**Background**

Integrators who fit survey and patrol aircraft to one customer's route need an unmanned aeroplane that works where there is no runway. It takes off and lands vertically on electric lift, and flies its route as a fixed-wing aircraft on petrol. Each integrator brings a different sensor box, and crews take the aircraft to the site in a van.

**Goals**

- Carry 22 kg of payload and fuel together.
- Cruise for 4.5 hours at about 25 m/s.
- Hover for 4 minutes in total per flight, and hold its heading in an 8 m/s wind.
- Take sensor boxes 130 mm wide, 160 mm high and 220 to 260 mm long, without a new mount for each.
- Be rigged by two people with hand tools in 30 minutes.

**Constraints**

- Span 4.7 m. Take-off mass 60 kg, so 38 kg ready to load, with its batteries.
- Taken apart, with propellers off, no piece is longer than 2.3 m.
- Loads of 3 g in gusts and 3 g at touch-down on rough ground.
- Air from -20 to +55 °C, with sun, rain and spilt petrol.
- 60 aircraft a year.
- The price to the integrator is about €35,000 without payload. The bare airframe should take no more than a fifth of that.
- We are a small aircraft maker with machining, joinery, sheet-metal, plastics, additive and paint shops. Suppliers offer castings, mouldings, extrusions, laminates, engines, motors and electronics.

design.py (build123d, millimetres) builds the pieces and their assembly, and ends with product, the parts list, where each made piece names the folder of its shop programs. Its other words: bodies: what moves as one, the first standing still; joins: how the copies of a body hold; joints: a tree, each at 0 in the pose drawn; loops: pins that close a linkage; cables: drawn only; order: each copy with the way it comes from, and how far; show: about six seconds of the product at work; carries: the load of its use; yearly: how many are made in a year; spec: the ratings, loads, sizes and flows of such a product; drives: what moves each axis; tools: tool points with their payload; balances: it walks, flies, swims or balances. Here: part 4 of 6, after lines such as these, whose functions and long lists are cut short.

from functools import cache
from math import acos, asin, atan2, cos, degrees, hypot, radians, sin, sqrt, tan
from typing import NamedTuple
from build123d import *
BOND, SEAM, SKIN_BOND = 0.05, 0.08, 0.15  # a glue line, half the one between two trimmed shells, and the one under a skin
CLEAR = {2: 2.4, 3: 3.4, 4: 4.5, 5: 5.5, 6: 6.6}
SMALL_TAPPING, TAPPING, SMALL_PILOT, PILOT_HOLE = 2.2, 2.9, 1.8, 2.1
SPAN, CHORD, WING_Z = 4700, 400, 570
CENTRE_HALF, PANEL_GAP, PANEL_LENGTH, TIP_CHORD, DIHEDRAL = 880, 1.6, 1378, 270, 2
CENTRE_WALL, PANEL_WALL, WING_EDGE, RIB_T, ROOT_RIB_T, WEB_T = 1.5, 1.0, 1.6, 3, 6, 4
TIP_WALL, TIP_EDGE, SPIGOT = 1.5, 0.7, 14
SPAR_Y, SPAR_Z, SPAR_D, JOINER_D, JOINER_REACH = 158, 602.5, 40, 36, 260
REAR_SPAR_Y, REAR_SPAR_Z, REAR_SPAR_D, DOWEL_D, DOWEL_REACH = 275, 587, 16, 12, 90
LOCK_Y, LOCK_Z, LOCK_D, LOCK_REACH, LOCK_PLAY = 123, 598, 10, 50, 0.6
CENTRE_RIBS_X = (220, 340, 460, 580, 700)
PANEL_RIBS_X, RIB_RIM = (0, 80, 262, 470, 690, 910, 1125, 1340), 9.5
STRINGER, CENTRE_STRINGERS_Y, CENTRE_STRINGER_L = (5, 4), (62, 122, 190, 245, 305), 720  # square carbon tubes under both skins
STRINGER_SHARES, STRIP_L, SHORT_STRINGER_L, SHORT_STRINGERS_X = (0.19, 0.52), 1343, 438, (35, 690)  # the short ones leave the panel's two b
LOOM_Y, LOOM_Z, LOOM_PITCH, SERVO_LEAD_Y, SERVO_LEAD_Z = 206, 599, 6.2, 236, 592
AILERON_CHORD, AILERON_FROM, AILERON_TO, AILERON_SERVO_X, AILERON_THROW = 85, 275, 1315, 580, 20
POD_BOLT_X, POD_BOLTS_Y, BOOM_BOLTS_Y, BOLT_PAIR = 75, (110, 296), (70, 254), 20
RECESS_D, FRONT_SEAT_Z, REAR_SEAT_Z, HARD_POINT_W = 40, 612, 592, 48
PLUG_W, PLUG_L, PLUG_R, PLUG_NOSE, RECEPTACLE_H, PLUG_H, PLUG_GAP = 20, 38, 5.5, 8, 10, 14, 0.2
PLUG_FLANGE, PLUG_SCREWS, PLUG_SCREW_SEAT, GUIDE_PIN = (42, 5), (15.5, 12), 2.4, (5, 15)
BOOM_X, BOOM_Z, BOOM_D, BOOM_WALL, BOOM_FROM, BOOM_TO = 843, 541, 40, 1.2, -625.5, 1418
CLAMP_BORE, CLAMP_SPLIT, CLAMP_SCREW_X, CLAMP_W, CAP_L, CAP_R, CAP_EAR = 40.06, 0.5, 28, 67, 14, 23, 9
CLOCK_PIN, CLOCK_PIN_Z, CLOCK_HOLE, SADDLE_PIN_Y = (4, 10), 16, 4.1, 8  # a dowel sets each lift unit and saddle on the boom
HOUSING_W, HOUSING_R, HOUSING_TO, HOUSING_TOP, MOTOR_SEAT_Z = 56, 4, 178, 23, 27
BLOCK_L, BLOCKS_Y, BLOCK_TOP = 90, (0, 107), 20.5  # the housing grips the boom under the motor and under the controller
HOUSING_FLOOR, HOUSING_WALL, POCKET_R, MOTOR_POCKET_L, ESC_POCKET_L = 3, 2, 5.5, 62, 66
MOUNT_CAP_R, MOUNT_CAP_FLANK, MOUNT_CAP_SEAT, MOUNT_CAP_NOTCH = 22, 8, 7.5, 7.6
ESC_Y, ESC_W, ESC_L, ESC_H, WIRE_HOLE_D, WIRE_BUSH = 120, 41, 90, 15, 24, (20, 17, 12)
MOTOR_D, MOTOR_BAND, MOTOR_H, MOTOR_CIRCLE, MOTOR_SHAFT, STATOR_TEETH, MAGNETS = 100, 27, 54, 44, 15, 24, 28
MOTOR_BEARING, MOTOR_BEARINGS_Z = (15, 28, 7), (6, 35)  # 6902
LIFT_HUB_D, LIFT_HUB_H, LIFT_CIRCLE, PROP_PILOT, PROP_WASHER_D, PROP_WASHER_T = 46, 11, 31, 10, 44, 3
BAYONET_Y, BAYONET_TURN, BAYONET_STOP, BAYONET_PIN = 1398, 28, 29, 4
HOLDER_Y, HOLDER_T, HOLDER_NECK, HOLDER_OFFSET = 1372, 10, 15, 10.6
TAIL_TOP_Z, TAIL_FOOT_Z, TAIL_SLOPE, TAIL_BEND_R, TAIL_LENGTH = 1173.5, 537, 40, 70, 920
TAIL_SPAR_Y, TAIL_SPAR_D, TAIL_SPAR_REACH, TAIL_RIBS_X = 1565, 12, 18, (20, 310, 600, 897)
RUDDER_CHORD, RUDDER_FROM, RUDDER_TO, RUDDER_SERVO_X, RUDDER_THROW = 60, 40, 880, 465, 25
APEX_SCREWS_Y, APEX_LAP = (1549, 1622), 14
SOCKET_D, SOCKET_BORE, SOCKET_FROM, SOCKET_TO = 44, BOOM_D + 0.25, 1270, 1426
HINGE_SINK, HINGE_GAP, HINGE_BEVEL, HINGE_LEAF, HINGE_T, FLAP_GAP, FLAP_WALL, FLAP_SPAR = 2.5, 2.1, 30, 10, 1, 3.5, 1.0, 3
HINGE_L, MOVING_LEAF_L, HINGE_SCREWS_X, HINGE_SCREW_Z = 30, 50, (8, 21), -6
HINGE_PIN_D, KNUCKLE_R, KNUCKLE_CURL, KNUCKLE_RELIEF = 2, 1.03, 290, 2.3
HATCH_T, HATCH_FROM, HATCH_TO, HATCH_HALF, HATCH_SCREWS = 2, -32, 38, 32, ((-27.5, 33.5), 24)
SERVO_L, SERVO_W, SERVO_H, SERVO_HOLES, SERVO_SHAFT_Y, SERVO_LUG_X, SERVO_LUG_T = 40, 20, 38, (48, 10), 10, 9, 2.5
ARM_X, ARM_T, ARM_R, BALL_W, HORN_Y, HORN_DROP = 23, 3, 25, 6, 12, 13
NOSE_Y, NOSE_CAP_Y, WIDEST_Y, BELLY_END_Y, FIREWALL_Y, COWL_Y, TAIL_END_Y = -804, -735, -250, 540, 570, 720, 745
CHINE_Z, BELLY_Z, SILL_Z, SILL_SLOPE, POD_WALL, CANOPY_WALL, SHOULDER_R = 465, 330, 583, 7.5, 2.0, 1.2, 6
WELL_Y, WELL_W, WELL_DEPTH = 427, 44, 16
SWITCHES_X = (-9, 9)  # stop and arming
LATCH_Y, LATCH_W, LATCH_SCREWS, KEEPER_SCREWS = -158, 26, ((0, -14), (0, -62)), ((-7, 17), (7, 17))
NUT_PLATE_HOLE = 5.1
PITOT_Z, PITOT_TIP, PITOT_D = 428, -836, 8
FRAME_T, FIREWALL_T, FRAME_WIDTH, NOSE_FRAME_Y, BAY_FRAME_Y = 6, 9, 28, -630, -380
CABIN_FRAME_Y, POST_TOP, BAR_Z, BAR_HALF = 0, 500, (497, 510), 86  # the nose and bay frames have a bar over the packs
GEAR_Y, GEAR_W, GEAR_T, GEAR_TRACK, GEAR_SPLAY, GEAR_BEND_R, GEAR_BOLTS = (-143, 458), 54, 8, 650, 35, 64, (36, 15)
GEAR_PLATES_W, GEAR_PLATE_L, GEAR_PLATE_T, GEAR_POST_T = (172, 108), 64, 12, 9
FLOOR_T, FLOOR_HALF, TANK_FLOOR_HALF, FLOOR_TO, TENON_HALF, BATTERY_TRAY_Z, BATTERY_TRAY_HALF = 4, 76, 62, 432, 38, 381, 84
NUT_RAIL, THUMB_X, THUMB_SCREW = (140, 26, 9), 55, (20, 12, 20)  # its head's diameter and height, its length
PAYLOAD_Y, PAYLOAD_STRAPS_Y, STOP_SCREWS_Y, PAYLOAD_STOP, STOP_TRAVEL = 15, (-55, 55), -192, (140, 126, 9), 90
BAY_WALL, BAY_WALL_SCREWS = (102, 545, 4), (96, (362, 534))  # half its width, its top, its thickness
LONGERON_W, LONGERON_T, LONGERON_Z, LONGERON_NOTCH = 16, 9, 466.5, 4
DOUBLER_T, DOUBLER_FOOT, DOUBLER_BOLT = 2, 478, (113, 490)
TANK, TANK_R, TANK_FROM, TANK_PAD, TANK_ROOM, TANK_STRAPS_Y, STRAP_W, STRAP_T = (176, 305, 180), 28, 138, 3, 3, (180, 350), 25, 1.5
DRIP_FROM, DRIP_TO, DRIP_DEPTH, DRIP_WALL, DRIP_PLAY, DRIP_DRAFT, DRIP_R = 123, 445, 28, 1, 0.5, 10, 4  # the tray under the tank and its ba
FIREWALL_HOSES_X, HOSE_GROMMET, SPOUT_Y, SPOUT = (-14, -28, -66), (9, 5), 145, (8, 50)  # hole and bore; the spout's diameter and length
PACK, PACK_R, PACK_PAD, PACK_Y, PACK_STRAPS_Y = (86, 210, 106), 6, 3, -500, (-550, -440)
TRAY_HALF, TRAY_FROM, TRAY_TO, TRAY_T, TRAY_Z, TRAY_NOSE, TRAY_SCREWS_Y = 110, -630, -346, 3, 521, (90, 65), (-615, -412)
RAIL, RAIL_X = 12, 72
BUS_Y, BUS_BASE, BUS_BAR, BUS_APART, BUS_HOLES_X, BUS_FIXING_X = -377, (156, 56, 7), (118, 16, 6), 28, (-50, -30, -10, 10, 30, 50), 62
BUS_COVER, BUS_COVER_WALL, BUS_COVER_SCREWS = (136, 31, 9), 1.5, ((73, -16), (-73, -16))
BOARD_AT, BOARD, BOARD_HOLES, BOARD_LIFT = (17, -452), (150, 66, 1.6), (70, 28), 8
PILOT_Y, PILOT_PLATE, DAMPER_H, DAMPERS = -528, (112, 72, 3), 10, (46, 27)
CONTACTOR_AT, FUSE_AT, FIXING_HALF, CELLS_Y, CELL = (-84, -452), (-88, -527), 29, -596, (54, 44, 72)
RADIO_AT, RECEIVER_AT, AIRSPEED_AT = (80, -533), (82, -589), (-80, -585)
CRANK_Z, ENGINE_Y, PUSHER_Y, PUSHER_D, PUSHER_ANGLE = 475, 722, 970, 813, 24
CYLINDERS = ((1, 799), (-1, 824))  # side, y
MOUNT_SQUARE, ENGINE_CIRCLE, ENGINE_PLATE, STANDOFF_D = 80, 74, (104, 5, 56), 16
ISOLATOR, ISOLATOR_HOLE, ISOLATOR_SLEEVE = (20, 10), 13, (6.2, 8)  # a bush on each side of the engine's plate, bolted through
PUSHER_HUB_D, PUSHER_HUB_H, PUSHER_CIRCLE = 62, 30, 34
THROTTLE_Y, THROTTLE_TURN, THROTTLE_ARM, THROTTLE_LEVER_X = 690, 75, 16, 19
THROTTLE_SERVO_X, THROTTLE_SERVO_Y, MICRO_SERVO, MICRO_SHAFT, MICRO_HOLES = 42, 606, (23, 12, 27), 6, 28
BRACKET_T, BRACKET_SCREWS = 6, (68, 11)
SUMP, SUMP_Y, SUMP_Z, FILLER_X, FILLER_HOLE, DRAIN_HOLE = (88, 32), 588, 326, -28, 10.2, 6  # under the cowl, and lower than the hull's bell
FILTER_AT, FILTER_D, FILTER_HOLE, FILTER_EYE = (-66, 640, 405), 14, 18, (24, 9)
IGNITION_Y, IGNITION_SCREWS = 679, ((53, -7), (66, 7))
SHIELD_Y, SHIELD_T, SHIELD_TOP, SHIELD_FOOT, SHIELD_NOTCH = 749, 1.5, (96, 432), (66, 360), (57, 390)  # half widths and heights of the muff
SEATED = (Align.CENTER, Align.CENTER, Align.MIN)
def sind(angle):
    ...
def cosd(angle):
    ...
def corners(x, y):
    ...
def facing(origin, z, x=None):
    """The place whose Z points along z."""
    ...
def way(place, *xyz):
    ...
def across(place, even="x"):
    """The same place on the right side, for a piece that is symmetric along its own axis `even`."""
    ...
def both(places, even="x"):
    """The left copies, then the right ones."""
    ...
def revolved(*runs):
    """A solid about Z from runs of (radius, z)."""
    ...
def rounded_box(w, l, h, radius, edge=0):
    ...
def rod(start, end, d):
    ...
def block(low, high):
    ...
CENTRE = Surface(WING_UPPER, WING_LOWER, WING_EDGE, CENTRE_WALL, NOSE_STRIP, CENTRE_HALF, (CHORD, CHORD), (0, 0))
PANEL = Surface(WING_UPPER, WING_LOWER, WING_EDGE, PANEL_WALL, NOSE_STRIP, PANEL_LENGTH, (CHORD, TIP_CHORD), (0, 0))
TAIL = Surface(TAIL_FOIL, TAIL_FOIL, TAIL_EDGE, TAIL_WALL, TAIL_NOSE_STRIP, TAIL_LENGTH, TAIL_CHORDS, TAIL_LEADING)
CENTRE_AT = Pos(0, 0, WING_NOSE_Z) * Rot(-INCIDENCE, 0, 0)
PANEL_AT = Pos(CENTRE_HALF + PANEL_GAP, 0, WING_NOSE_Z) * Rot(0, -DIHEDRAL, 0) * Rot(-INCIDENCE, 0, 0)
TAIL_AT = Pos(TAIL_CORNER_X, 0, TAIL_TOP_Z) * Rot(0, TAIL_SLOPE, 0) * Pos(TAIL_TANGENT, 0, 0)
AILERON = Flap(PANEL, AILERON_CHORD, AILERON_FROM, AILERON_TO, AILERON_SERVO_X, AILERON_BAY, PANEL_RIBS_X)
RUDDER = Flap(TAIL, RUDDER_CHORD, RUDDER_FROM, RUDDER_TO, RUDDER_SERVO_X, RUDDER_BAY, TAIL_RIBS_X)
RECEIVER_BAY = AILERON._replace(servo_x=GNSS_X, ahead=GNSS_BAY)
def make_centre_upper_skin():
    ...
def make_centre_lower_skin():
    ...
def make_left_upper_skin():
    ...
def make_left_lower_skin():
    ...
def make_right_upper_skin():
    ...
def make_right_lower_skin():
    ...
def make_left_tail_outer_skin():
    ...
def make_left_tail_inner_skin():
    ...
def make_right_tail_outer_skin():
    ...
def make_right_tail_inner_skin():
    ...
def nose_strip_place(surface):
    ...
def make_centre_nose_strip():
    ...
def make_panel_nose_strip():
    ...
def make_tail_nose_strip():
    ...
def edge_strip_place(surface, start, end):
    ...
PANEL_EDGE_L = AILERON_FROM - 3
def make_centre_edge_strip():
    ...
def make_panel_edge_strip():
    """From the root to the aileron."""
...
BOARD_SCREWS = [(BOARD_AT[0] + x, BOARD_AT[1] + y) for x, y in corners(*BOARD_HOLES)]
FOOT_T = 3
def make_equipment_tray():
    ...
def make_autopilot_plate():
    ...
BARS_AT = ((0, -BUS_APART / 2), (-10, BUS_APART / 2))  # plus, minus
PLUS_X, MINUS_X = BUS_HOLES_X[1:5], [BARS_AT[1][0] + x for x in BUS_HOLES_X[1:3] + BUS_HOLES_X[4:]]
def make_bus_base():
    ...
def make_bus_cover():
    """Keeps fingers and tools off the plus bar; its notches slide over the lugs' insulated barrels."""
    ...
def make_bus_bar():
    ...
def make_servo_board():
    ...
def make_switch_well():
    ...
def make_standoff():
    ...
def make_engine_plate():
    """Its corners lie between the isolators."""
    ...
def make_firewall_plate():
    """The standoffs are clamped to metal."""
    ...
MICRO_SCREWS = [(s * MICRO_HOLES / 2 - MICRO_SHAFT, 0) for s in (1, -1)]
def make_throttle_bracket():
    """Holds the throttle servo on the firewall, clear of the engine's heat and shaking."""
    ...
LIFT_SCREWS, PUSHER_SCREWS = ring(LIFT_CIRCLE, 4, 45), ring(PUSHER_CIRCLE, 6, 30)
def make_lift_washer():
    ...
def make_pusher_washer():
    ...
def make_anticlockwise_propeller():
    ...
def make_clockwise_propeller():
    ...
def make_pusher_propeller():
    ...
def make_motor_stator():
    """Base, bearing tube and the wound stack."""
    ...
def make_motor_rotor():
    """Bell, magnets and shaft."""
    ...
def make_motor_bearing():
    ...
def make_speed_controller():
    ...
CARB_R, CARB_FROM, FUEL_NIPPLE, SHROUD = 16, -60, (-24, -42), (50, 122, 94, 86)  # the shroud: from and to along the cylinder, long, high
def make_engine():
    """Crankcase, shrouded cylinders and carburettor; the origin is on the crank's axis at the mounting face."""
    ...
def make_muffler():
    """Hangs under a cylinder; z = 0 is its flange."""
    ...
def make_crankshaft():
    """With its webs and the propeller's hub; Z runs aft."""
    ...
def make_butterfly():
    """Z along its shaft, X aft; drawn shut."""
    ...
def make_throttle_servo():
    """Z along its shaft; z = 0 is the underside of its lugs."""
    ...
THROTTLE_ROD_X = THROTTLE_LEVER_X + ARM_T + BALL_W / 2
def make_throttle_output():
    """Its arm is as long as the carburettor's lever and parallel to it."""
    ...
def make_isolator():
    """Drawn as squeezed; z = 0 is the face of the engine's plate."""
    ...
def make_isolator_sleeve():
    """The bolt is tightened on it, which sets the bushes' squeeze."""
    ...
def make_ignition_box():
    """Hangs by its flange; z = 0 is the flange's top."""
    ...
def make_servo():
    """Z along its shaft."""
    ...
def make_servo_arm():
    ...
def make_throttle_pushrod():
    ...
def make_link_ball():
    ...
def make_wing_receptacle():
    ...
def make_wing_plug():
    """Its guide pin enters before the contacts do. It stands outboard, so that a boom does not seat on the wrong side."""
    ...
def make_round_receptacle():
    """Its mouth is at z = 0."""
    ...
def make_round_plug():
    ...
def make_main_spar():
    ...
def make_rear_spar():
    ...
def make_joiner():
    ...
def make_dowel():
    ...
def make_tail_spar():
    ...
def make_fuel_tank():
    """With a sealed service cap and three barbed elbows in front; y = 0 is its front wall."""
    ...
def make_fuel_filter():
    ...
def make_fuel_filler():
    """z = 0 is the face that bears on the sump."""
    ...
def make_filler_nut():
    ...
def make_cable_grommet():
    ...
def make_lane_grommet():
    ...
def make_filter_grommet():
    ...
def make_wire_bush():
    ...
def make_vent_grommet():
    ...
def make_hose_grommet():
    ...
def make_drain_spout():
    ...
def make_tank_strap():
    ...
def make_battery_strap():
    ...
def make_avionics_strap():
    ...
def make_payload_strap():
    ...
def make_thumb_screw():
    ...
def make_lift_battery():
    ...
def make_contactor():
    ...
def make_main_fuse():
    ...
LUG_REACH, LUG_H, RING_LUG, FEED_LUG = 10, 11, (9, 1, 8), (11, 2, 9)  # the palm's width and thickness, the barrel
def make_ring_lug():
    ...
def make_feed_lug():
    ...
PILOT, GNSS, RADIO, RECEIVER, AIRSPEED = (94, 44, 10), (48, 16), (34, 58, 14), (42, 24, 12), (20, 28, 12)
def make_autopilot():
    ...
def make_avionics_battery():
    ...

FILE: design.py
def make_satellite_receiver():
    return rounded_box(GNSS[0], GNSS[0], GNSS[1], GNSS[0] / 2 - 1, 6)


def make_telemetry_radio():
    with BuildPart() as radio:
        add(rounded_box(*RADIO, 3, 1))
        add(rod((0, 20, 5), (0, 20, 90), 8))
    return radio.part


def make_control_receiver():
    return rounded_box(*RECEIVER, 2, 1)


def make_airspeed_sensor():
    with BuildPart() as sensor:
        add(rounded_box(*AIRSPEED, 2, 1))
        add([rod((0, y, 6), (-AIRSPEED[0] / 2 - 5, y, 6), 2.4) for y in (-4, 4)])
    return sensor.part


def make_damper():
    return revolved((0, 0), (5, 0), (5, 2), ((3.5, 2), (5.5, DAMPER_H / 2), (3.5, DAMPER_H - 2)), (5, DAMPER_H - 2), (5, DAMPER_H), (2, DAMPER_H), (2, DAMPER_H + 3), (0, DAMPER_H + 3))


PITOT_L = NOSE_CAP_Y + 14 - PITOT_TIP


def make_pitot():
    r = PITOT_D / 2
    return revolved((0.8, 0), (1.8, 0), (r - 1, 4), (r - 1, 36), (r, 40), (r, PITOT_L), (0.8, PITOT_L))


def make_toggle_switch():
    with BuildPart() as switch:
        add([block((-6.5, -4, -13), (6.5, 4, -FOOT_T)), block((-5, -0.4, -18), (5, 0.4, -13)), rod((0, 0, -FOOT_T), (0, 0, 5), 6), rod((0, 0, 4), (1.3, 0, 14.5), 3)])
    return switch.part


def make_switch_nut():
    with BuildPart() as nut:
        add(hex_prism(10, 3.2))
        Hole(3)
    return nut.part


def make_latch():
    """Base, lever and wire loop, shut over centre; Y runs up across the seam."""
    half = LATCH_W / 2
    with BuildPart() as latch:
        with Locations((0, -37)):
            add(rounded_box(LATCH_W, 62, 2, 4))
        with Locations((0, -38, 2)):
            add(rounded_box(LATCH_W - 6, 36, 7, 2, 2))
        add([block((s * (half - 1.5) - 1.5, -42, 2), (s * (half - 1.5) + 1.5, 12, 5.5)) for s in (1, -1)])
        add(block((-half, 9.02, 2.1), (half, 12, 5.5)))
        add(block((-half, -6.5, -1), (half, 30, 2.1)), mode=Mode.SUBTRACT)
        with Locations(*LATCH_SCREWS):
            Hole(CLEAR[3] / 2)
    return latch.part


def make_keeper():
    with BuildPart() as keeper:
        with Locations((0, 12)):
            add(rounded_box(LATCH_W, 20, 2, 3))
        add(block((-8, 4, 2), (8, 9, 7)))
        with Locations(*KEEPER_SCREWS):
            Hole(CLEAR[3] / 2)
    return keeper.part


# ---------------------------------------------------------------- standard parts

# Every machine screw without a lock nut has a nylon locking patch

WASHER, SNUBBER = (5.3, 15, 1.2), (6.4, 18, 1.6)  # ISO 7093 M5 and M6


def hex_prism(across_flats, height):
    with BuildPart() as prism:
        with BuildSketch():
            RegularPolygon(across_flats / 2, 6, major_radius=False)
        extrude(amount=height)
    return prism.part


@cache
def cap_screw(d, length):
    """ISO 4762"""
    head, key = {3: (5.5, 2.5), 4: (7, 3), 5: (8.5, 4), 6: (10, 5)}[d]
    with BuildPart() as screw:
        add(revolved((0, -length), (0.38 * d, -length), (d / 2, 0.12 * d - length), (d / 2, 0), (head / 2, 0), (head / 2, 0.9 * d), (head / 2 - 0.1 * d, d), (0, d)))
        add(Pos(0, 0, 0.45 * d) * hex_prism(key, d), mode=Mode.SUBTRACT)
    return screw.part


@cache
def button_screw(d, length):
    """ISO 7380"""
    head, high, key = {3: (5.7, 1.65, 2), 4: (7.6, 2.2, 2.5), 5: (9.5, 2.75, 3), 6: (10.5, 3.3, 4)}[d]
    with BuildPart() as screw:
        add(revolved((0, -length), (0.38 * d, -length), (d / 2, 0.12 * d - length), (d / 2, 0), (head / 2, 0),
                     ((head / 2, 0.15 * high), (0.4 * head, 0.65 * high), (0.65 * key, high)), (0, high)))
        add(Pos(0, 0, 0.35 * high) * hex_prism(key, high), mode=Mode.SUBTRACT)
    return screw.part


@cache
def tapping_screw(d, length):
    head, high = 1.9 * d, 0.83 * d
    with BuildPart() as screw:
        add(revolved((0, -length), (0.1 * d, -length), (d / 2, 0.8 * d - length), (d / 2, 0), (head / 2, 0), (head / 2, 0.55 * high), (0.33 * head, high), (0, high)))
        with Locations((0, 0, high)):
            Box(0.5 * head, 0.2 * d, high, mode=Mode.SUBTRACT)
            Box(0.2 * d, 0.5 * head, high, mode=Mode.SUBTRACT)
    return screw.part


@cache
def lock_nut(d):
    """ISO 10511"""
    flats, body, high = {3: (5.5, 2.4, 4), 4: (7, 3.2, 5), 5: (8, 4.7, 6.2)}[d]
    with BuildPart() as nut:
        add(hex_prism(flats, body))
        Cylinder(0.45 * flats, high, align=SEATED)
        Hole(d / 2)
    return nut.part


def tube_piece(bore, d, start, end):
    return revolved((bore / 2, start), (d / 2, start), (d / 2, end), (bore / 2, end))


def wide_washer(sizes=WASHER):
    bore, outside, thickness = sizes
    return tube_piece(bore, outside, 0, thickness)


def t_nut(length):
    barrel, flange, thick, _ = T_NUT
    return revolved((3, -length), (barrel / 2, -length), (barrel / 2, 0), (flange / 2, 0), (flange / 2, thick), (3, thick))


def make_nut_plate():
    pilot = NUT_PLATE_HOLE / 2 - BOND
    return revolved((1.5, -1.2), (pilot, -1.2), (pilot, 0), (6, 0), (6, 1), (3, 1), (3, 5), (1.5, 5))


def make_spacer():
    with BuildPart() as spacer:
        add(hex_prism(5.5, BOARD_LIFT))
        add(rod((0, 0, -8), (0, 0, 0), 3))
        add(rod((0, 0, 2), (0, 0, BOARD_LIFT), 3), mode=Mode.SUBTRACT)
    return spacer.part


def dowel_pin(d, length):
    """ISO 2338"""
    r, c = d / 2, d / 10
    return revolved((0, 0), (r - c, 0), (r, c), (r, length - c), (r - c, length), (0, length))


# ---------------------------------------------------------------- where every copy lies: the left ones first

UP, DOWN, AFT, FORWARD, LEFT, RIGHT = (0, 0, 1), (0, 0, -1), (0, 1, 0), (0, -1, 0), (1, 0, 0), (-1, 0, 0)
HERE, FLIP = Location(), Rot(180, 0, 0)


def pattern(place, spots, z=0, turn=HERE):
    return [place * Pos(x, y, z) * turn for x, y in spots]


def each(places, *inner):
    return [place * one for place in places for one in inner]


def spanwise(x, y, z):
    return facing((x, y, z), LEFT, UP)


def lengthwise(x, y, z, to=AFT):
    return facing((x, y, z), to, LEFT)


TRAY_AT, BUS_AT = Pos(0, 0, TRAY_Z), Pos(0, BUS_Y, TRAY_Z + FOOT_T + BOND + BUS_BAR[2])
LUGS_AT = [BUS_AT * Pos(x, y) for xs, (_, y) in zip((PLUS_X, MINUS_X), BARS_AT) for x in xs]
FEED_LUGS_AT = [BUS_AT * Pos(x + BUS_HOLES_X[0], y) * Rot(0, 0, 90) for x, y in BARS_AT]
ENGINE_AT, THROTTLE_AT = Pos(0, ENGINE_Y, CRANK_Z), facing((0, THROTTLE_Y, CRANK_Z), LEFT, AFT)
THROTTLE_SERVO_AT = facing((THROTTLE_SERVO_X, THROTTLE_SERVO_Y, CRANK_Z), RIGHT, AFT)
# The throttle rod's two eyes, at the servo and at the carburettor; each Z points away from the arm that it is screwed to
THROTTLE_EYES = [facing((THROTTLE_ROD_X, y + THROTTLE_EYE[0], CRANK_Z + THROTTLE_EYE[1]), to, AFT) for y, to in ((THROTTLE_SERVO_Y, RIGHT), (THROTTLE_Y, LEFT))]
SWITCHES_AT = pattern(deck_place(WELL_Y), [(x, 0) for x in SWITCHES_X], -WELL_DEPTH)
BLADE = (cosd(PUSHER_ANGLE), 0, sind(PUSHER_ANGLE))
PUSHER_AT = facing((0, PUSHER_Y + PUSHER_HUB_H / 2, CRANK_Z), FORWARD, BLADE)
MOTORS_AT, COVERS_AT = each(LIFT_UNITS_AT, MOTOR_SEAT), each(LIFT_UNITS_AT, Pos(0, 0, HOUSING_TOP))
SADDLES_AT = both([BOOM_AT * Pos(0, y) for y in BOOM_BOLTS_Y])
SOCKET_AT = facing((BOOM_X, SOCKET_FROM, BOOM_Z), AFT, (-sind(BAYONET_TURN), 0, cosd(BAYONET_TURN)))
NECK_WAY = Vector(cosd(BAYONET_TURN / 2), 0, sind(BAYONET_TURN / 2))  # square to the middle of the bayonet pin's swing
TAIL_PLUG_AT = Pos(NECK_WAY * HOLDER_OFFSET) * lengthwise(BOOM_X, BOOM_TO, BOOM_Z)
PLUGS_AT = [*both(Pos(POD_BOLT_X, LOOM_Y, WING_Z), "y"), *both(Pos(BOOM_X, LOOM_Y, WING_Z), "y")]
NUT_RAILS_AT = [Pos(0, SLED_SCREWS_Y, BATTERY_TRAY_Z - NUT_RAIL[2] / 2), Pos(0, STOP_SCREWS_Y, FLOOR_Z - BOND - NUT_RAIL[2] / 2)]
WING_FRAMES_Y = (MAIN_FRAME_Y, REAR_FRAME_Y)
RECEIVER_HATCHES_AT = both(PANEL_AT * RECEIVER_BAY.bay(), "y")
RIB_BESIDE = HARD_POINT_W / 2 + BOND + RIB_T / 2
FLAPS = (("Aileron", AILERON, PANEL_AT, AILERON_THROW), ("Ruddervator", RUDDER, TAIL_AT, RUDDER_THROW))


def front_bolts(x, ys):
    return both(Pos(x, ys[0], FRONT_SEAT_Z))


def rear_bolts(x, ys):
    return both([Pos(x + s * BOLT_PAIR / 2, ys[1], REAR_SEAT_Z) for s in (-1, 1)])


def eyes(flap):
    """The pushrod's two ends: X from the servo to the horn, Z along the pins."""
    a, b = flap.eyes()
    return [facing(p, way(flap.shaft(), *UP), b - a) for p in (a, b)]


def on_flaps(places_of, even="x"):
    return [place for _, flap, at, _ in FLAPS for place in both([at * p for p in places_of(flap)], even)]


def on_hinges(*inner, those=slice(None)):
    """Each control surface's locating hinge comes first."""
    return on_flaps(lambda f: each(f.hinges_from_horn()[those], *inner))


AT = {
    "Hull": [HERE], "Pod top": [HERE], "Nose cap": [HERE], "Cowl": [HERE], "Canopy": [SILL_AT], "Canopy frame": [SILL_AT * Pos(0, 0, SILL_PAINT + CANOPY_FRAME_T / 2)],
    "Nose frame": [frame_place(NOSE_FRAME_Y)], "Bay frame": [frame_place(BAY_FRAME_Y)], "Main frame": [frame_place(MAIN_FRAME_Y)],
    "Rear frame": [frame_place(REAR_FRAME_Y)], "Gear frame": [frame_place(GEAR_FRAME_Y)], "Firewall": [frame_place(FIREWALL_Y - FIREWALL_T, FIREWALL_T)],
    "Floor": [Pos(0, 0, FLOOR_Z + FLOOR_T / 2)], "Battery tray": [Pos(0, 0, PACK_Z - FLOOR_T / 2)], "Longeron": both(Pos(0, 0, LONGERON_Z), "z"),
    "Cabin frame": [frame_place(CABIN_FRAME_Y)], "Tray rail": both(Pos(RAIL_X, 0, RAIL_Z)), "Lane grommet": [lengthwise(x, MAIN_FRAME_Y + FRAME_T / 2, z) for x, z in LANES],
    "Bay wall": [frame_place(MAIN_FRAME_Y - BAY_WALL[2], BAY_WALL[2])], "Wall screw": [lengthwise(x, MAIN_FRAME_Y - BAY_WALL[2], z, FORWARD) for x, z in WALL_SCREWS],
    "Wall nut plate": [lengthwise(x, MAIN_FRAME_Y + FRAME_T + BOND, z) for x, z in WALL_SCREWS],
    "Nut rail": NUT_RAILS_AT, "Short tee nut": each(NUT_RAILS_AT, *pattern(HERE, THUMB_NUTS, -NUT_RAIL[2] / 2, FLIP)),
    "Thumb screw": pattern(Pos(0, SLED_SCREWS_Y), THUMB_NUTS, PACK_Z) + pattern(Pos(0, STOP_SCREWS_Y), THUMB_NUTS, FLOOR_Z + FLOOR_T + PAYLOAD_STOP[2]),
    "Payload stop": [Pos(0, STOP_SCREWS_Y + STOP_TRAVEL / 2, FLOOR_Z + FLOOR_T + PAYLOAD_STOP[2] / 2)], "Payload strap": [frame_place(y, 0) for y in PAYLOAD_STRAPS_Y],
    "Front gear plate": [Pos(0, GEAR_Y[0], GEAR_PLATE_Z + GEAR_PLATE_T / 2)], "Rear gear plate": [Pos(0, GEAR_Y[1], GEAR_PLATE_Z + GEAR_PLATE_T / 2)],
    "Gear post": both(frame_place(GEAR_Y[0], 0), "z"), "Tee nut": pattern(HERE, GEAR_HOLES, GEAR_PLATE_Z + GEAR_PLATE_T),

    "Landing arch": [Pos(0, y, BELLY_Z) for y in GEAR_Y], "Gear screw": pattern(HERE, GEAR_HOLES, BELLY_Z - GEAR_T, FLIP),
    "Nut block": NUT_BLOCKS_AT,
    "Nut block washer": [lengthwise(x, y + FRAME_T, z) for y in WING_FRAMES_Y for x, z in NUT_SCREWS + DOUBLER_BOLTS],
    "Nut block screw": [lengthwise(x, y + FRAME_T + WASHER[2], z) for y in WING_FRAMES_Y for x, z in NUT_SCREWS],
    "Doubler": [frame_place(y - DOUBLER_T - BOND, DOUBLER_T) for y in WING_FRAMES_Y],
    "Doubler bolt": [lengthwise(x, y - DOUBLER_T - BOND, z, FORWARD) for y in WING_FRAMES_Y for x, z in DOUBLER_BOLTS],
    "Doubler nut": [lengthwise(x, y + FRAME_T + WASHER[2], z) for y in WING_FRAMES_Y for x, z in DOUBLER_BOLTS],
    "Pod plug": PLUGS_AT[:2], "Pod plug seat": PLUGS_AT[:2], "Plug screw": each(PLUGS_AT, *pattern(HERE, PLUG_HOLES, PLUG_SCREW_SEAT - PLUG_GAP - PLUG_FLANGE[1])),
    "Switch well": [deck_place(WELL_Y)], "Stop switch": SWITCHES_AT[:1], "Arming switch": SWITCHES_AT[1:], "Switch nut": SWITCHES_AT,
    "Pitot tube": [lengthwise(0, PITOT_TIP, PITOT_Z)],
    "Latch": both(LATCH_AT * Pos(0, 0, BOND)), "Keeper": both(LATCH_AT * Pos(0, 0, BOND)),
    "Latch screw": each(latch_holes(LATCH_SCREWS) + latch_holes(KEEPER_SCREWS), Pos(0, 0, 2 + BOND)),
    "Nut plate": each(latch_holes(LATCH_SCREWS), Pos(0, 0, -POD_WALL - 0.02) * FLIP) + each(latch_holes(KEEPER_SCREWS), Pos(0, 0, -CANOPY_WALL - BOND) * FLIP),
    # fuel and lift power
    "Tank pad": [Pos(0, TANK_FROM + TANK[1] / 2, DRIP_Z - TANK_PAD / 2)], "Fuel tank": [Pos(0, TANK_FROM, TANK_Z)], "Tank strap": [frame_place(y, 0) for y in TANK_STRAPS_Y],
    "Drip tray": [Pos(0, 0, TANK_Z)], "Drain spout": [Pos(0, SPOUT_Y, DRIP_Z + DRIP_WALL / 2)], "Fuel filter": [lengthwise(*FILTER_AT)], "Filter grommet": [lengthwise(*FILTER_AT)],
    **{name: [lengthwise(x, FIREWALL_Y - FIREWALL_T / 2, z) for x, z in spots] for name, spots in (("Hose grommet", FIREWALL_HOSES), ("Cable grommet", [GROMMET_AT]))},
    "Fuel filler": [Pos(FILLER_X, SUMP_Y, SUMP_Z)], "Filler nut": [Pos(FILLER_X, SUMP_Y, SUMP_Z + POD_WALL)],
    "Vent grommet": [Pos(0, SUMP_Y, SUMP_Z + POD_WALL / 2)], "Lift battery": both(Pos(PACK_X, PACK_Y, PACK_Z)), "Battery strap": [frame_place(y, 0) for y in PACK_STRAPS_Y],
    "Battery pad": [spanwise(0, PACK_Y, PACK_Z + PACK[2] / 2)],
    # equipment tray
    "Equipment tray": [TRAY_AT * Pos(0, 0, -TRAY_T / 2)], "Tray screw": pattern(TRAY_AT, TRAY_SCREWS),
    "Contactor": [TRAY_AT * Pos(*CONTACTOR_AT)], "Main fuse": [TRAY_AT * Pos(*FUSE_AT)], "Bus base": [TRAY_AT * Pos(0, BUS_Y)],
    "Fixing screw": pattern(TRAY_AT, FIXINGS, FOOT_T), "Fixing nut": pattern(TRAY_AT, FIXINGS, -TRAY_T, FLIP),
    "Bus bar": pattern(BUS_AT, BARS_AT, -BUS_BAR[2] / 2), "Ring lug": LUGS_AT, "Lug screw": each(LUGS_AT, Pos(0, 0, RING_LUG[1])),
    "Feed lug": FEED_LUGS_AT, "Feed screw": each(FEED_LUGS_AT, Pos(0, 0, FEED_LUG[1])),
    "Bus cover": [TRAY_AT * Pos(0, BUS_Y, BUS_BASE[2])], "Bus cover screw": pattern(TRAY_AT * Pos(0, BUS_Y), BUS_COVER_SCREWS, BUS_BASE[2] + FOOT_T),
    "Board spacer": pattern(TRAY_AT, BOARD_SCREWS), "Spacer nut": pattern(TRAY_AT, BOARD_SCREWS, -TRAY_T, FLIP),
    "Servo board": [TRAY_AT * Pos(*BOARD_AT, BOARD_LIFT)], "Board screw": pattern(TRAY_AT, BOARD_SCREWS, BOARD_LIFT + BOARD[2]),
    "Damper": pattern(TRAY_AT * Pos(0, PILOT_Y), corners(*DAMPERS)), "Autopilot plate": [TRAY_AT * Pos(0, PILOT_Y, DAMPER_H + PILOT_PLATE[2] / 2)],
    "Autopilot": [TRAY_AT * Pos(0, PILOT_Y, DAMPER_H + PILOT_PLATE[2])], "Avionics battery": both(TRAY_AT * Pos(CELL[0] / 2 + BOND, CELLS_Y)), "Avionics strap": [frame_place(CELLS_Y, 0)],
    "Telemetry radio": [TRAY_AT * Pos(*RADIO_AT)], "Control receiver": [TRAY_AT * Pos(*RECEIVER_AT) * Rot(0, 0, 90)], "Airspeed sensor": [TRAY_AT * Pos(*AIRSPEED_AT) * Rot(0, 0, 90)],
    # engine
    "Standoff": [lengthwise(x, FIREWALL_Y + ENGINE_PLATE[1], z) for x, z in MOUNTS],
    "Isolator": [lengthwise(x, y, z, to) for y, to in ((ENGINE_Y - ENGINE_PLATE[1], FORWARD), (ENGINE_Y, AFT)) for x, z in MOUNTS],
    "Isolator sleeve": [lengthwise(x, ENGINE_Y + ISOLATOR[1], z, FORWARD) for x, z in MOUNTS], "Snubbing washer": [lengthwise(x, ENGINE_Y + ISOLATOR[1], z) for x, z in MOUNTS],
    "Standoff screw": [lengthwise(x, FIREWALL_Y, z, FORWARD) for x, z in MOUNTS], "Firewall bolt": [lengthwise(x, FIREWALL_Y + ENGINE_PLATE[1], z) for x, z in FIREWALL_BOLTS],
    "Firewall washer": [lengthwise(x, FIREWALL_Y - FIREWALL_T, z, FORWARD) for x, z in FIREWALL_BOLTS],
    "Firewall nut": [lengthwise(x, FIREWALL_Y - FIREWALL_T - WASHER[2], z, FORWARD) for x, z in FIREWALL_BOLTS],
    "Firewall plate": [lengthwise(0, FIREWALL_Y + ENGINE_PLATE[1] / 2, CRANK_Z)], "Engine plate": [lengthwise(0, ENGINE_Y - ENGINE_PLATE[1] / 2, CRANK_Z)],
    "Isolator screw": [lengthwise(x, ENGINE_Y + ISOLATOR[1] + SNUBBER[2], z) for x, z in MOUNTS],
    "Engine screw": [lengthwise(x, ENGINE_Y - ENGINE_PLATE[1], CRANK_Z + z, FORWARD) for x, z in ENGINE_SCREWS],
    "Engine": [ENGINE_AT], "Crankshaft": [facing((0, ENGINE_Y, CRANK_Z), AFT, BLADE)], "Muffler": [Pos(s * sum(SHROUD[:2]) / 2, y, CRANK_Z - SHROUD[3] / 2) for s, y in CYLINDERS],
    "Butterfly": [THROTTLE_AT], "Throttle servo": [THROTTLE_SERVO_AT], "Throttle output": [THROTTLE_SERVO_AT], "Throttle bracket": [Pos(0, 0, CRANK_Z)],
    "Bracket screw": [lengthwise(x, FIREWALL_Y + BRACKET_T, z) for x, z in BRACKET_HOLES], "Throttle pushrod": THROTTLE_EYES[:1], "Throttle link ball": THROTTLE_EYES,
    "Throttle link screw": each(THROTTLE_EYES, Pos(0, 0, BALL_W / 2)), "Throttle link nut": each(THROTTLE_EYES, Pos(0, 0, -BALL_W / 2 - ARM_T) * FLIP),
    "Throttle screw": pattern(THROTTLE_SERVO_AT, MICRO_SCREWS, 2),
    "Ignition box": [deck_place(IGNITION_Y) * Pos(0, 0, -POD_WALL)], "Ignition screw": pattern(deck_place(IGNITION_Y), IGNITION_HOLES),
    "Heat shield": [facing((0, SHIELD_Y + SHIELD_T / 2, 0), FORWARD, LEFT)], "Shield screw": [lengthwise(x, SHIELD_Y + SHIELD_T, z) for x, z in SHIELD_HOLES],
    "Pusher propeller": [PUSHER_AT], "Pusher washer": [PUSHER_AT * Pos(0, 0, -PROP_WASHER_T / 2)], "Pusher screw": pattern(PUSHER_AT, PUSHER_SCREWS, -PROP_WASHER_T, FLIP),
    # centre wing
    "Centre upper skin": [CENTRE_AT], "Centre lower skin": [CENTRE_AT],
    "Main spar": [spanwise(0, SPAR_Y, SPAR_Z)], "Rear spar": [spanwise(0, REAR_SPAR_Y, REAR_SPAR_Z)],
    "Centre rib": both([CENTRE_AT * rib_place(CENTRE, x - RIB_T / 2) for x in (POD_BOLT_X - RIB_BESIDE, POD_BOLT_X + RIB_BESIDE, *CENTRE_RIBS_X, BOOM_X - RIB_BESIDE)], "z"),
    "Centre end rib": both(CENTRE_AT * rib_place(CENTRE, CENTRE_HALF - RIB_T), "z"), "Pod hard point": both(Pos(POD_BOLT_X, 0)), "Boom hard point": both(Pos(BOOM_X, 0)),
    "Front sleeve": front_bolts(POD_BOLT_X, POD_BOLTS_Y) + front_bolts(BOOM_X, BOOM_BOLTS_Y), "Rear sleeve": rear_bolts(POD_BOLT_X, POD_BOLTS_Y) + rear_bolts(BOOM_X, BOOM_BOLTS_Y),
    "Front wing bolt": front_bolts(POD_BOLT_X, POD_BOLTS_Y), "Rear wing bolt": rear_bolts(POD_BOLT_X, POD_BOLTS_Y),
    "Front boom bolt": front_bolts(BOOM_X, BOOM_BOLTS_Y), "Rear boom bolt": rear_bolts(BOOM_X, BOOM_BOLTS_Y),
    "Centre stringer": both([CENTRE_AT * stringer_place(CENTRE, *run) for run in CENTRE_STRINGERS]),
    "Centre nose strip": [CENTRE_AT], "Centre edge strip": [CENTRE_AT * edge_strip_place(CENTRE, -CENTRE_HALF, CENTRE_HALF)],
    "Receptacle screw": each(PLUGS_AT, *pattern(HERE, PLUG_HOLES, PLUG_FLANGE[1] - PLUG_SCREW_SEAT, FLIP)),
    "Wing receptacle": PLUGS_AT, "Panel receptacle": both(spanwise(CENTRE_HALF, SERVO_LEAD_Y, SERVO_LEAD_Z)),
    # outer panels
    "Left upper skin": [PANEL_AT], "Left lower skin": [PANEL_AT], "Left wing tip": [PANEL_AT],
    "Right upper skin": [across(PANEL_AT)], "Right lower skin": [across(PANEL_AT)], "Right wing tip": [across(PANEL_AT)],
    "Main web": both(PANEL_AT * WEB_AT, "z"), "Spar cap": both([PANEL_AT * cap_place(side) for side in (1, -1)]),
    **{f"Panel rib {k + 1}": both(PANEL_AT * rib_place(PANEL, x), "z") for k, x in enumerate(PANEL_RIBS_X)},
    "Nose rib": both(PANEL_AT * rib_place(PANEL, PANEL_RIBS_X[1]), "z"), "Left joiner block": [PANEL_AT], "Right joiner block": [across(PANEL_AT)],
    **{name: both([PANEL_AT * stringer_place(PANEL, *run) for run in runs]) for name, runs in (("Long stringer", LONG_STRINGERS), ("Short stringer", SHORT_STRINGERS))},
    "Panel nose strip": both(PANEL_AT * nose_strip_place(PANEL)), "Panel edge strip": both(PANEL_AT * edge_strip_place(PANEL, 1, 1 + PANEL_EDGE_L)),
    "Joiner": both(spanwise(CENTRE_HALF, SPAR_Y, SPAR_Z)), "Dowel": both(spanwise(PANEL_ROOT_X, REAR_SPAR_Y, REAR_SPAR_Z)),
    "Lock pin": both(spanwise(PANEL_ROOT_X - LOCK_REACH, LOCK_Y, LOCK_Z)), "Lock screw": both(Pos(BOOM_X, LOCK_Y, FRONT_SEAT_Z)),
    "Panel plug": both(spanwise(CENTRE_HALF, SERVO_LEAD_Y, SERVO_LEAD_Z)), "Wing servo frame": both([PANEL_AT * bay.bay() for bay in (AILERON, RECEIVER_BAY)], "y"),
    "Receiver hatch": RECEIVER_HATCHES_AT, "Receiver screw": each(RECEIVER_HATCHES_AT, *pattern(HERE, HATCH_HOLES, 0, FLIP)),
    "Satellite receiver": each(RECEIVER_HATCHES_AT, Pos((HATCH_FROM + HATCH_TO) / 2, 0, HATCH_T)),
    # booms and lift units
    "Left boom": [BOOM_AT], "Right boom": [across(BOOM_AT)], "Boom cap": both(lengthwise(BOOM_X, BOOM_FROM, BOOM_Z, FORWARD)), "Pylon": both(BOOM_AT), "Boom plug": PLUGS_AT[2:],
    "Boom plug seat": PLUGS_AT[2:], "Clocking pin": both([BOOM_AT * pin * Pos(0, 0, CLOCK_PIN_Z) for pin in CLOCK_PINS]),
    "Plug holder": both(facing((BOOM_X, HOLDER_Y, BOOM_Z), AFT, NECK_WAY), "y"), "Tail receptacle": both(TAIL_PLUG_AT),
    "Boom saddle": SADDLES_AT, "Tube cap": SADDLES_AT, "Clamp screw": each(SADDLES_AT, *pattern(HERE, CLAMP_HOLES, -CLAMP_SPLIT - CAP_EAR, FLIP)),
    "Motor housing": LIFT_UNITS_AT, "Motor cap": LIFT_UNITS_AT, "Controller cap": each(LIFT_UNITS_AT, Pos(0, BLOCKS_Y[1])),
    "Mount screw": each(LIFT_UNITS_AT, *pattern(HERE, HOUSING_HOLES, -MOUNT_CAP_SEAT, FLIP)),
    "Motor stator": MOTORS_AT, "Motor rotor": MOTORS_AT, "Motor bearing": each(MOTORS_AT, *(Pos(0, 0, z) for z in MOTOR_BEARINGS_Z)),
    "Motor screw": each(MOTORS_AT, *pattern(HERE, MOTOR_HOLES, -HOUSING_FLOOR, FLIP)), "Speed controller": each(COVERS_AT, Pos(0, ESC_Y)),
    "Wire bush": each(COVERS_AT, Pos(0, ESC_Y)), "Controller cover": COVERS_AT, "Cover screw": each(LIFT_UNITS_AT, *pattern(HERE, COVER_SCREWS, BLOCK_TOP, FLIP)),
    "Anticlockwise propeller": each(MOTORS_AT[::3], Pos(0, 0, MOTOR_H)), "Clockwise propeller": each(MOTORS_AT[1:3], Pos(0, 0, MOTOR_H)),
    "Lift washer": each(MOTORS_AT, Pos(0, 0, MOTOR_H + LIFT_HUB_H + PROP_WASHER_T / 2)),
    "Propeller screw": each(MOTORS_AT, *pattern(HERE, LIFT_SCREWS, MOTOR_H + LIFT_HUB_H + PROP_WASHER_T)),
    # tail
    "Left tail outer skin": [TAIL_AT], "Left tail inner skin": [TAIL_AT], "Left blister": [TAIL_AT], "Left tail root": [BOOM_AT], "Left apex": [APEX_AT],
    "Right tail outer skin": [across(TAIL_AT)], "Right tail inner skin": [across(TAIL_AT)], "Right blister": [across(TAIL_AT)], "Right tail root": [across(BOOM_AT)], "Right apex": [APEX_AT],
    "Left tail servo frame": [TAIL_AT * RUDDER.bay()], "Right tail servo frame": [across(TAIL_AT * RUDDER.bay())],
    **{f"Tail rib {k + 1}": both(TAIL_AT * rib_place(TAIL, x), "z") for k, x in enumerate(TAIL_RIBS_X)},
    "Tail spar": both(TAIL_AT * spanwise((TAIL_LENGTH + SPIGOT) / 2, TAIL_SPAR_Y, 0)), "Tail socket": both(SOCKET_AT, "y"),
    "Bayonet pin": both(SOCKET_AT * spanwise(-SOCKET_D / 2, 0, BAYONET_Y - SOCKET_FROM)), "Tail plug": both(TAIL_PLUG_AT),
    "Tail nose strip": both(TAIL_AT * nose_strip_place(TAIL), "z"),
    "Apex insert": [APEX_AT * Pos(0, y) for y in APEX_SCREWS_Y], "Apex screw": [APEX_AT * Pos(0, y, apex_seat(y)) for y in APEX_SCREWS_Y],
    # servos and linkages: ailerons, then ruddervators
    "Servo hatch": on_flaps(lambda f: [f.bay()], "y"), "Hatch screw": on_flaps(lambda f: pattern(f.bay(), HATCH_HOLES, 0, FLIP)),
    "Servo": on_flaps(lambda f: [f.shaft()], "y"), "Servo arm": on_flaps(lambda f: [f.shaft()]),
    "Servo screw": on_flaps(lambda f: pattern(f.shaft(), SERVO_SCREWS, SERVO_LUG_X + SERVO_LUG_T)),
    "Web screw": on_flaps(lambda f: each([f.middle], *f.hinges(*WEB_SCREWS))), "Leaf screw": on_flaps(lambda f: each([f.middle], *f.hinges(*LEAF_SCREWS))),
    "Locating leaf": on_hinges(HERE, those=slice(1)), "Floating leaf": on_hinges(HERE, those=slice(1, None)), "Moving leaf": on_hinges(Rot(HINGE_BEVEL, 0, 0) * Rot(0, 0, 180)),
    "Hinge pin": on_hinges(spanwise(-HINGE_L / 2, 0, 0)), "Hinge nut": on_hinges(*(lengthwise(s * HINGE_SCREWS_X[0], -KNUCKLE_R, HINGE_SCREW_Z) for s in (1, -1))),
    "Link screw": on_flaps(lambda f: each(eyes(f), Pos(0, 0, BALL_W / 2))), "Link nut": on_flaps(lambda f: each(eyes(f), Pos(0, 0, -BALL_W / 2 - ARM_T) * FLIP)),
}
for name, flap, at, _ in FLAPS:
    AT |= {name: both(at * flap.middle), f"{name} web": both(at * rear_web_place(flap), "z"),
           f"{name} end rib": both([at * flap.middle * facing((s * (flap.length - RIB_T) / 2, 0, 0), LEFT, AFT) for s in (-1, 1)], "z"),
           f"{name} horn": both(at * flap.hinge(flap.servo_x) * Pos(-(BALL_W + ARM_T) / 2, 0)),
           f"{name} pushrod": both(at * eyes(flap)[0], "y"), f"{name} link ball": both([at * eye for eye in eyes(flap)], "y")}


if __name__ == "__main__":
    def copies(part, name):
        return [place * part for place in AT[name]]

    assembly = Compound(children=[
        AT["Hull"][0] * make_hull(),  # Hull-1
        AT["Pod top"][0] * make_pod_top(),  # Pod top-1
        AT["Nose cap"][0] * make_nose_cap(),  # Nose cap-1
        AT["Cowl"][0] * make_cowl(),  # Cowl-1
        AT["Canopy"][0] * make_canopy(),  # Canopy-1
        AT["Canopy frame"][0] * make_canopy_frame(),  # Canopy frame-1
        AT["Nose frame"][0] * make_nose_frame(),  # Nose frame-1
        AT["Bay frame"][0] * make_bay_frame(),  # Bay frame-1
        AT["Cabin frame"][0] * make_cabin_frame(),  # Cabin frame-1
        AT["Main frame"][0] * make_main_frame(),  # Main frame-1
        AT["Rear frame"][0] * make_rear_frame(),  # Rear frame-1
        AT["Gear frame"][0] * make_gear_frame(),  # Gear frame-1
        AT["Firewall"][0] * make_firewall(),  # Firewall-1
        AT["Floor"][0] * make_floor(),  # Floor-1
        AT["Battery tray"][0] * make_battery_tray(),  # Battery tray-1
        *copies(make_longeron(), "Longeron"),  # Longeron
        *copies(make_tray_rail(), "Tray rail"),  # Tray rail
        *copies(make_lane_grommet(), "Lane grommet"),  # Lane grommet
        AT["Bay wall"][0] * make_bay_wall(),  # Bay wall-1
        *copies(button_screw(3, 16), "Wall screw"),  # Wall screw
        *copies(make_nut_plate(), "Wall nut plate"),  # Wall nut plate
        *copies(make_nut_rail(), "Nut rail"),  # Nut rail
        *copies(t_nut(SHORT_T_NUT), "Short tee nut"),  # Short tee nut
        *copies(make_thumb_screw(), "Thumb screw"),  # Thumb screw
        AT["Payload stop"][0] * make_payload_stop(),  # Payload stop-1
        *copies(make_payload_strap(), "Payload strap"),  # Payload strap
        AT["Front gear plate"][0] * make_front_gear_plate(),  # Front gear plate-1
        AT["Rear gear plate"][0] * make_rear_gear_plate(),  # Rear gear plate-1
        *copies(make_gear_post(), "Gear post"),  # Gear post
        *copies(t_nut(T_NUT[3]), "Tee nut"),  # Tee nut
        *copies(make_landing_arch(), "Landing arch"),  # Landing arch
        *copies(button_screw(6, 20), "Gear screw"),  # Gear screw
        *copies(make_nut_block(), "Nut block"),  # Nut block
        *copies(wide_washer(), "Nut block washer"),  # Nut block washer
        *copies(cap_screw(5, 20), "Nut block screw"),  # Nut block screw
        *copies(make_doubler(), "Doubler"),  # Doubler
        *copies(cap_screw(5, 16), "Doubler bolt"),  # Doubler bolt
        *copies(lock_nut(5), "Doubler nut"),  # Doubler nut
        *copies(make_wing_plug(), "Pod plug"),  # Pod plug
        *copies(make_pod_plug_seat(), "Pod plug seat"),  # Pod plug seat
        *copies(tapping_screw(TAPPING, 9.5), "Plug screw"),  # Plug screw
        AT["Switch well"][0] * make_switch_well(),  # Switch well-1
        AT["Stop switch"][0] * make_toggle_switch(),  # Stop switch-1
        AT["Arming switch"][0] * make_toggle_switch(),  # Arming switch-1
        *copies(make_switch_nut(), "Switch nut"),  # Switch nut
        AT["Pitot tube"][0] * make_pitot(),  # Pitot tube-1
        *copies(make_latch(), "Latch"),  # Latch
        *copies(make_keeper(), "Keeper"),  # Keeper
        *copies(button_screw(3, 8), "Latch screw"),  # Latch screw
        *copies(make_nut_plate(), "Nut plate"),  # Nut plate
        AT["Tank pad"][0] * make_tank_pad(),  # Tank pad-1

        AT["Drip tray"][0] * make_drip_tray(),  # Drip tray-1
        AT["Drain spout"][0] * make_drain_spout(),  # Drain spout-1
        AT["Fuel tank"][0] * make_fuel_tank(),  # Fuel tank-1
        *copies(make_tank_strap(), "Tank strap"),  # Tank strap
        AT["Fuel filter"][0] * make_fuel_filter(),  # Fuel filter-1
        AT["Filter grommet"][0] * make_filter_grommet(),  # Filter grommet-1
        *copies(make_hose_grommet(), "Hose grommet"),  # Hose grommet
        AT["Cable grommet"][0] * make_cable_grommet(),  # Cable grommet-1
        AT["Fuel filler"][0] * make_fuel_filler(),  # Fuel filler-1
        AT["Filler nut"][0] * make_filler_nut(),  # Filler nut-1
        AT["Vent grommet"][0] * make_vent_grommet(),  # Vent grommet-1
        *copies(make_lift_battery(), "Lift battery"),  # Lift battery
        *copies(make_battery_strap(), "Battery strap"),  # Battery strap
        AT["Battery pad"][0] * make_battery_pad(),  # Battery pad-1
        AT["Equipment tray"][0] * make_equipment_tray(),  # Equipment tray-1
        *copies(tapping_screw(TAPPING, 13), "Tray screw"),  # Tray screw
        AT["Contactor"][0] * make_contactor(),  # Contactor-1
        AT["Main fuse"][0] * make_main_fuse(),  # Main fuse-1
        AT["Bus base"][0] * make_bus_base(),  # Bus base-1
        *copies(cap_screw(4, 12), "Fixing screw"),  # Fixing screw
        *copies(lock_nut(4), "Fixing nut"),  # Fixing nut
        *copies(make_bus_bar(), "Bus bar"),  # Bus bar
        *copies(make_ring_lug(), "Ring lug"),  # Ring lug
        *copies(button_screw(5, 6), "Lug screw"),  # Lug screw
        *copies(make_feed_lug(), "Feed lug"),  # Feed lug
        *copies(button_screw(5, 8), "Feed screw"),  # Feed screw
        AT["Bus cover"][0] * make_bus_cover(),  # Bus cover-1
        *copies(tapping_screw(TAPPING, 9.5), "Bus cover screw"),  # Bus cover screw
        *copies(make_spacer(), "Board spacer"),  # Board spacer
        *copies(lock_nut(3), "Spacer nut"),  # Spacer nut
        AT["Servo board"][0] * make_servo_board(),  # Servo board-1
        *copies(button_screw(3, 6), "Board screw"),  # Board screw
        *copies(make_damper(), "Damper"),  # Damper
        AT["Autopilot plate"][0] * make_autopilot_plate(),  # Autopilot plate-1
        AT["Autopilot"][0] * make_autopilot(),  # Autopilot-1
        *copies(make_avionics_battery(), "Avionics battery"),  # Avionics battery
        AT["Avionics strap"][0] * make_avionics_strap(),  # Avionics strap-1
        AT["Telemetry radio"][0] * make_telemetry_radio(),  # Telemetry radio-1
        AT["Control receiver"][0] * make_control_receiver(),  # Control receiver-1
        AT["Airspeed sensor"][0] * make_airspeed_sensor(),  # Airspeed sensor-1
        *copies(make_standoff(), "Standoff"),  # Standoff
        *copies(make_isolator(), "Isolator"),  # Isolator
        *copies(make_isolator_sleeve(), "Isolator sleeve"),  # Isolator sleeve
        *copies(wide_washer(SNUBBER), "Snubbing washer"),  # Snubbing washer
        *copies(cap_screw(6, 16), "Standoff screw"),  # Standoff screw
        *copies(cap_screw(5, 25), "Firewall bolt"),  # Firewall bolt
        *copies(wide_washer(), "Firewall washer"),  # Firewall washer
        *copies(lock_nut(5), "Firewall nut"),  # Firewall nut
        AT["Firewall plate"][0] * make_firewall_plate(),  # Firewall plate-1
        AT["Engine plate"][0] * make_engine_plate(),  # Engine plate-1
        *copies(cap_screw(6, 40), "Isolator screw"),  # Isolator screw
        *copies(cap_screw(5, 12), "Engine screw"),  # Engine screw
        AT["Engine"][0] * make_engine(),  # Engine-1
        AT["Crankshaft"][0] * make_crankshaft(),  # Crankshaft-1
        *copies(make_muffler(), "Muffler"),  # Muffler
        AT["Butterfly"][0] * make_butterfly(),  # Butterfly-1
        AT["Throttle servo"][0] * make_throttle_servo(),  # Throttle servo-1
        AT["Throttle output"][0] * make_throttle_output(),  # Throttle output-1
        *copies(tapping_screw(SMALL_TAPPING, 6.5), "Throttle screw"),  # Throttle screw
        AT["Throttle bracket"][0] * make_throttle_bracket(),  # Throttle bracket-1
        *copies(tapping_screw(TAPPING, 13), "Bracket screw"),  # Bracket screw
        AT["Throttle pushrod"][0] * make_throttle_pushrod(),  # Throttle pushrod-1
        *copies(make_link_ball(), "Throttle link ball"),  # Throttle link ball
        *copies(cap_screw(3, 14), "Throttle link screw"),  # Throttle link screw
        *copies(lock_nut(3), "Throttle link nut"),  # Throttle link nut
        AT["Ignition box"][0] * make_ignition_box(),  # Ignition box-1
        *copies(button_screw(3, 6), "Ignition screw"),  # Ignition screw
        AT["Heat shield"][0] * make_heat_shield(),  # Heat shield-1
        *copies(tapping_screw(TAPPING, 9.5), "Shield screw"),  # Shield screw
        AT["Pusher propeller"][0] * make_pusher_propeller(),  # Pusher propeller-1
        AT["Pusher washer"][0] * make_pusher_washer(),  # Pusher washer-1
        *copies(cap_screw(5, 45), "Pusher screw"),  # Pusher screw
        AT["Centre upper skin"][0] * make_centre_upper_skin(),  # Centre upper skin-1
        AT["Centre lower skin"][0] * make_centre_lower_skin(),  # Centre lower skin-1
        AT["Main spar"][0] * make_main_spar(),  # Main spar-1
        AT["Rear spar"][0] * make_rear_spar(),  # Rear spar-1
        *copies(make_centre_rib(), "Centre rib"),  # Centre rib
        *copies(make_centre_end_rib(), "Centre end rib"),  # Centre end rib
        *copies(stringer(CENTRE_STRINGER_L), "Centre stringer"),  # Centre stringer
        AT["Centre nose strip"][0] * make_centre_nose_strip(),  # Centre nose strip-1
        AT["Centre edge strip"][0] * make_centre_edge_strip(),  # Centre edge strip-1
        *copies(make_pod_hard_point(), "Pod hard point"),  # Pod hard point
        *copies(make_boom_hard_point(), "Boom hard point"),  # Boom hard point
        *copies(make_front_sleeve(), "Front sleeve"),  # Front sleeve
        *copies(make_rear_sleeve(), "Rear sleeve"),  # Rear sleeve
        *copies(cap_screw(6, 60), "Front wing bolt"),  # Front wing bolt
        *copies(cap_screw(5, 35), "Rear wing bolt"),  # Rear wing bolt
        *copies(cap_screw(6, 50), "Front boom bolt"),  # Front boom bolt
        *copies(cap_screw(5, 30), "Rear boom bolt"),  # Rear boom bolt
        *copies(make_wing_receptacle(), "Wing receptacle"),  # Wing receptacle
        *copies(tapping_screw(TAPPING, 9.5), "Receptacle screw"),  # Receptacle screw
        *copies(make_round_receptacle(), "Panel receptacle"),  # Panel receptacle
        AT["Left upper skin"][0] * make_left_upper_skin(),  # Left upper skin-1
        AT["Left lower skin"][0] * make_left_lower_skin(),  # Left lower skin-1
        AT["Left wing tip"][0] * make_left_wing_tip(),  # Left wing tip-1
        AT["Right upper skin"][0] * make_right_upper_skin(),  # Right upper skin-1
        AT["Right lower skin"][0] * make_right_lower_skin(),  # Right lower skin-1
        AT["Right wing tip"][0] * make_right_wing_tip(),  # Right wing tip-1
        *copies(make_main_web(), "Main web"),  # Main web
        *copies(make_spar_cap(), "Spar cap"),  # Spar cap
        *copies(make_panel_rib_1(), "Panel rib 1"),  # Panel rib 1
        *copies(make_panel_rib_2(), "Panel rib 2"),  # Panel rib 2
        *copies(make_panel_rib_3(), "Panel rib 3"),  # Panel rib 3
        *copies(make_panel_rib_4(), "Panel rib 4"),  # Panel rib 4
        *copies(make_panel_rib_5(), "Panel rib 5"),  # Panel rib 5
        *copies(make_panel_rib_6(), "Panel rib 6"),  # Panel rib 6
        *copies(make_panel_rib_7(), "Panel rib 7"),  # Panel rib 7
        *copies(make_panel_rib_8(), "Panel rib 8"),  # Panel rib 8
        *copies(make_nose_rib(), "Nose rib"),  # Nose rib
        AT["Left joiner block"][0] * make_left_joiner_block(),  # Left joiner block-1
        AT["Right joiner block"][0] * make_right_joiner_block(),  # Right joiner block-1
        *copies(stringer(STRIP_L), "Long stringer"),  # Long stringer
        *copies(stringer(SHORT_STRINGER_L), "Short stringer"),  # Short stringer
        *copies(make_panel_nose_strip(), "Panel nose strip"),  # Panel nose strip
        *copies(make_panel_edge_strip(), "Panel edge strip"),  # Panel edge strip
        *copies(make_joiner(), "Joiner"),  # Joiner
        *copies(make_dowel(), "Dowel"),  # Dowel
        *copies(make_lock_pin(), "Lock pin"),  # Lock pin
        *copies(cap_screw(4, 20), "Lock screw"),  # Lock screw
        *copies(make_round_plug(), "Panel plug"),  # Panel plug
        *copies(make_wing_servo_frame(), "Wing servo frame"),  # Wing servo frame
        *copies(make_receiver_hatch(), "Receiver hatch"),  # Receiver hatch
        *copies(tapping_screw(SMALL_TAPPING, 6.5), "Receiver screw"),  # Receiver screw
        *copies(make_satellite_receiver(), "Satellite receiver"),  # Satellite receiver
        AT["Left boom"][0] * make_left_boom(),  # Left boom-1
        AT["Right boom"][0] * make_right_boom(),  # Right boom-1
        *copies(dowel_pin(*CLOCK_PIN), "Clocking pin"),  # Clocking pin
        *copies(make_boom_cap(), "Boom cap"),  # Boom cap
        *copies(make_pylon(), "Pylon"),  # Pylon
        *copies(make_wing_plug(), "Boom plug"),  # Boom plug
        *copies(make_boom_plug_seat(), "Boom plug seat"),  # Boom plug seat
        *copies(make_plug_holder(), "Plug holder"),  # Plug holder
        *copies(make_round_receptacle(), "Tail receptacle"),  # Tail receptacle
        *copies(make_boom_saddle(), "Boom saddle"),  # Boom saddle
        *copies(make_motor_housing(), "Motor housing"),  # Motor housing
        *copies(make_tube_cap(), "Tube cap"),  # Tube cap
        *copies(cap_screw(5, 20), "Clamp screw"),  # Clamp screw
        *copies(make_mount_cap(), "Motor cap"),  # Motor cap
        *copies(make_mount_cap(), "Controller cap"),  # Controller cap
        *copies(cap_screw(4, 16), "Mount screw"),  # Mount screw
        *copies(make_motor_stator(), "Motor stator"),  # Motor stator
        *copies(make_motor_rotor(), "Motor rotor"),  # Motor rotor
        *copies(make_motor_bearing(), "Motor bearing"),  # Motor bearing
        *copies(cap_screw(4, 10), "Motor screw"),  # Motor screw
        *copies(make_speed_controller(), "Speed controller"),  # Speed controller
        *copies(make_wire_bush(), "Wire bush"),  # Wire bush
        *copies(make_controller_cover(), "Controller cover"),  # Controller cover
        *copies(tapping_screw(TAPPING, 9.5), "Cover screw"),  # Cover screw
        *copies(make_anticlockwise_propeller(), "Anticlockwise propeller"),  # Anticlockwise propeller
        *copies(make_clockwise_propeller(), "Clockwise propeller"),  # Clockwise propeller
        *copies(make_lift_washer(), "Lift washer"),  # Lift washer
        *copies(button_screw(4, 20), "Propeller screw"),  # Propeller screw
        AT["Left tail outer skin"][0] * make_left_tail_outer_skin(),  # Left tail outer skin-1
        AT["Left tail inner skin"][0] * make_left_tail_inner_skin(),  # Left tail inner skin-1
        AT["Left blister"][0] * make_left_blister(),  # Left blister-1
        AT["Left tail root"][0] * make_left_tail_root(),  # Left tail root-1
        AT["Left apex"][0] * make_left_apex(),  # Left apex-1
        AT["Right tail outer skin"][0] * make_right_tail_outer_skin(),  # Right tail outer skin-1
        AT["Right tail inner skin"][0] * make_right_tail_inner_skin(),  # Right tail inner skin-1
        AT["Right blister"][0] * make_right_blister(),  # Right blister-1
        AT["Right tail root"][0] * make_right_tail_root(),  # Right tail root-1
        AT["Right apex"][0] * make_right_apex(),  # Right apex-1
        AT["Left tail servo frame"][0] * make_left_tail_servo_frame(),  # Left tail servo frame-1
        AT["Right tail servo frame"][0] * make_right_tail_servo_frame(),  # Right tail servo frame-1
        *copies(make_tail_rib_1(), "Tail rib 1"),  # Tail rib 1
        *copies(make_tail_rib_2(), "Tail rib 2"),  # Tail rib 2
        *copies(make_tail_rib_3(), "Tail rib 3"),  # Tail rib 3
        *copies(make_tail_rib_4(), "Tail rib 4"),  # Tail rib 4
        *copies(make_tail_spar(), "Tail spar"),  # Tail spar
        *copies(make_tail_nose_strip(), "Tail nose strip"),  # Tail nose strip
        *copies(make_tail_socket(), "Tail socket"),  # Tail socket
        *copies(dowel_pin(BAYONET_PIN, SOCKET_D), "Bayonet pin"),  # Bayonet pin
        *copies(make_round_plug(), "Tail plug"),  # Tail plug
        *copies(tube_piece(4, 5, -5, 0), "Apex insert"),  # Apex insert
        *copies(button_screw(4, 8), "Apex screw"),  # Apex screw
        *copies(make_servo_hatch(), "Servo hatch"),  # Servo hatch
        *copies(tapping_screw(SMALL_TAPPING, 6.5), "Hatch screw"),  # Hatch screw
        *copies(make_servo(), "Servo"),  # Servo
        *copies(make_servo_arm(), "Servo arm"),  # Servo arm
        *copies(tapping_screw(TAPPING, 9.5), "Servo screw"),  # Servo screw
        *copies(cap_screw(3, 14), "Link screw"),  # Link screw
        *copies(lock_nut(3), "Link nut"),  # Link nut
        *copies(button_screw(3, 5), "Web screw"),  # Web screw
        *copies(tapping_screw(SMALL_TAPPING, 6.5), "Leaf screw"),  # Leaf screw
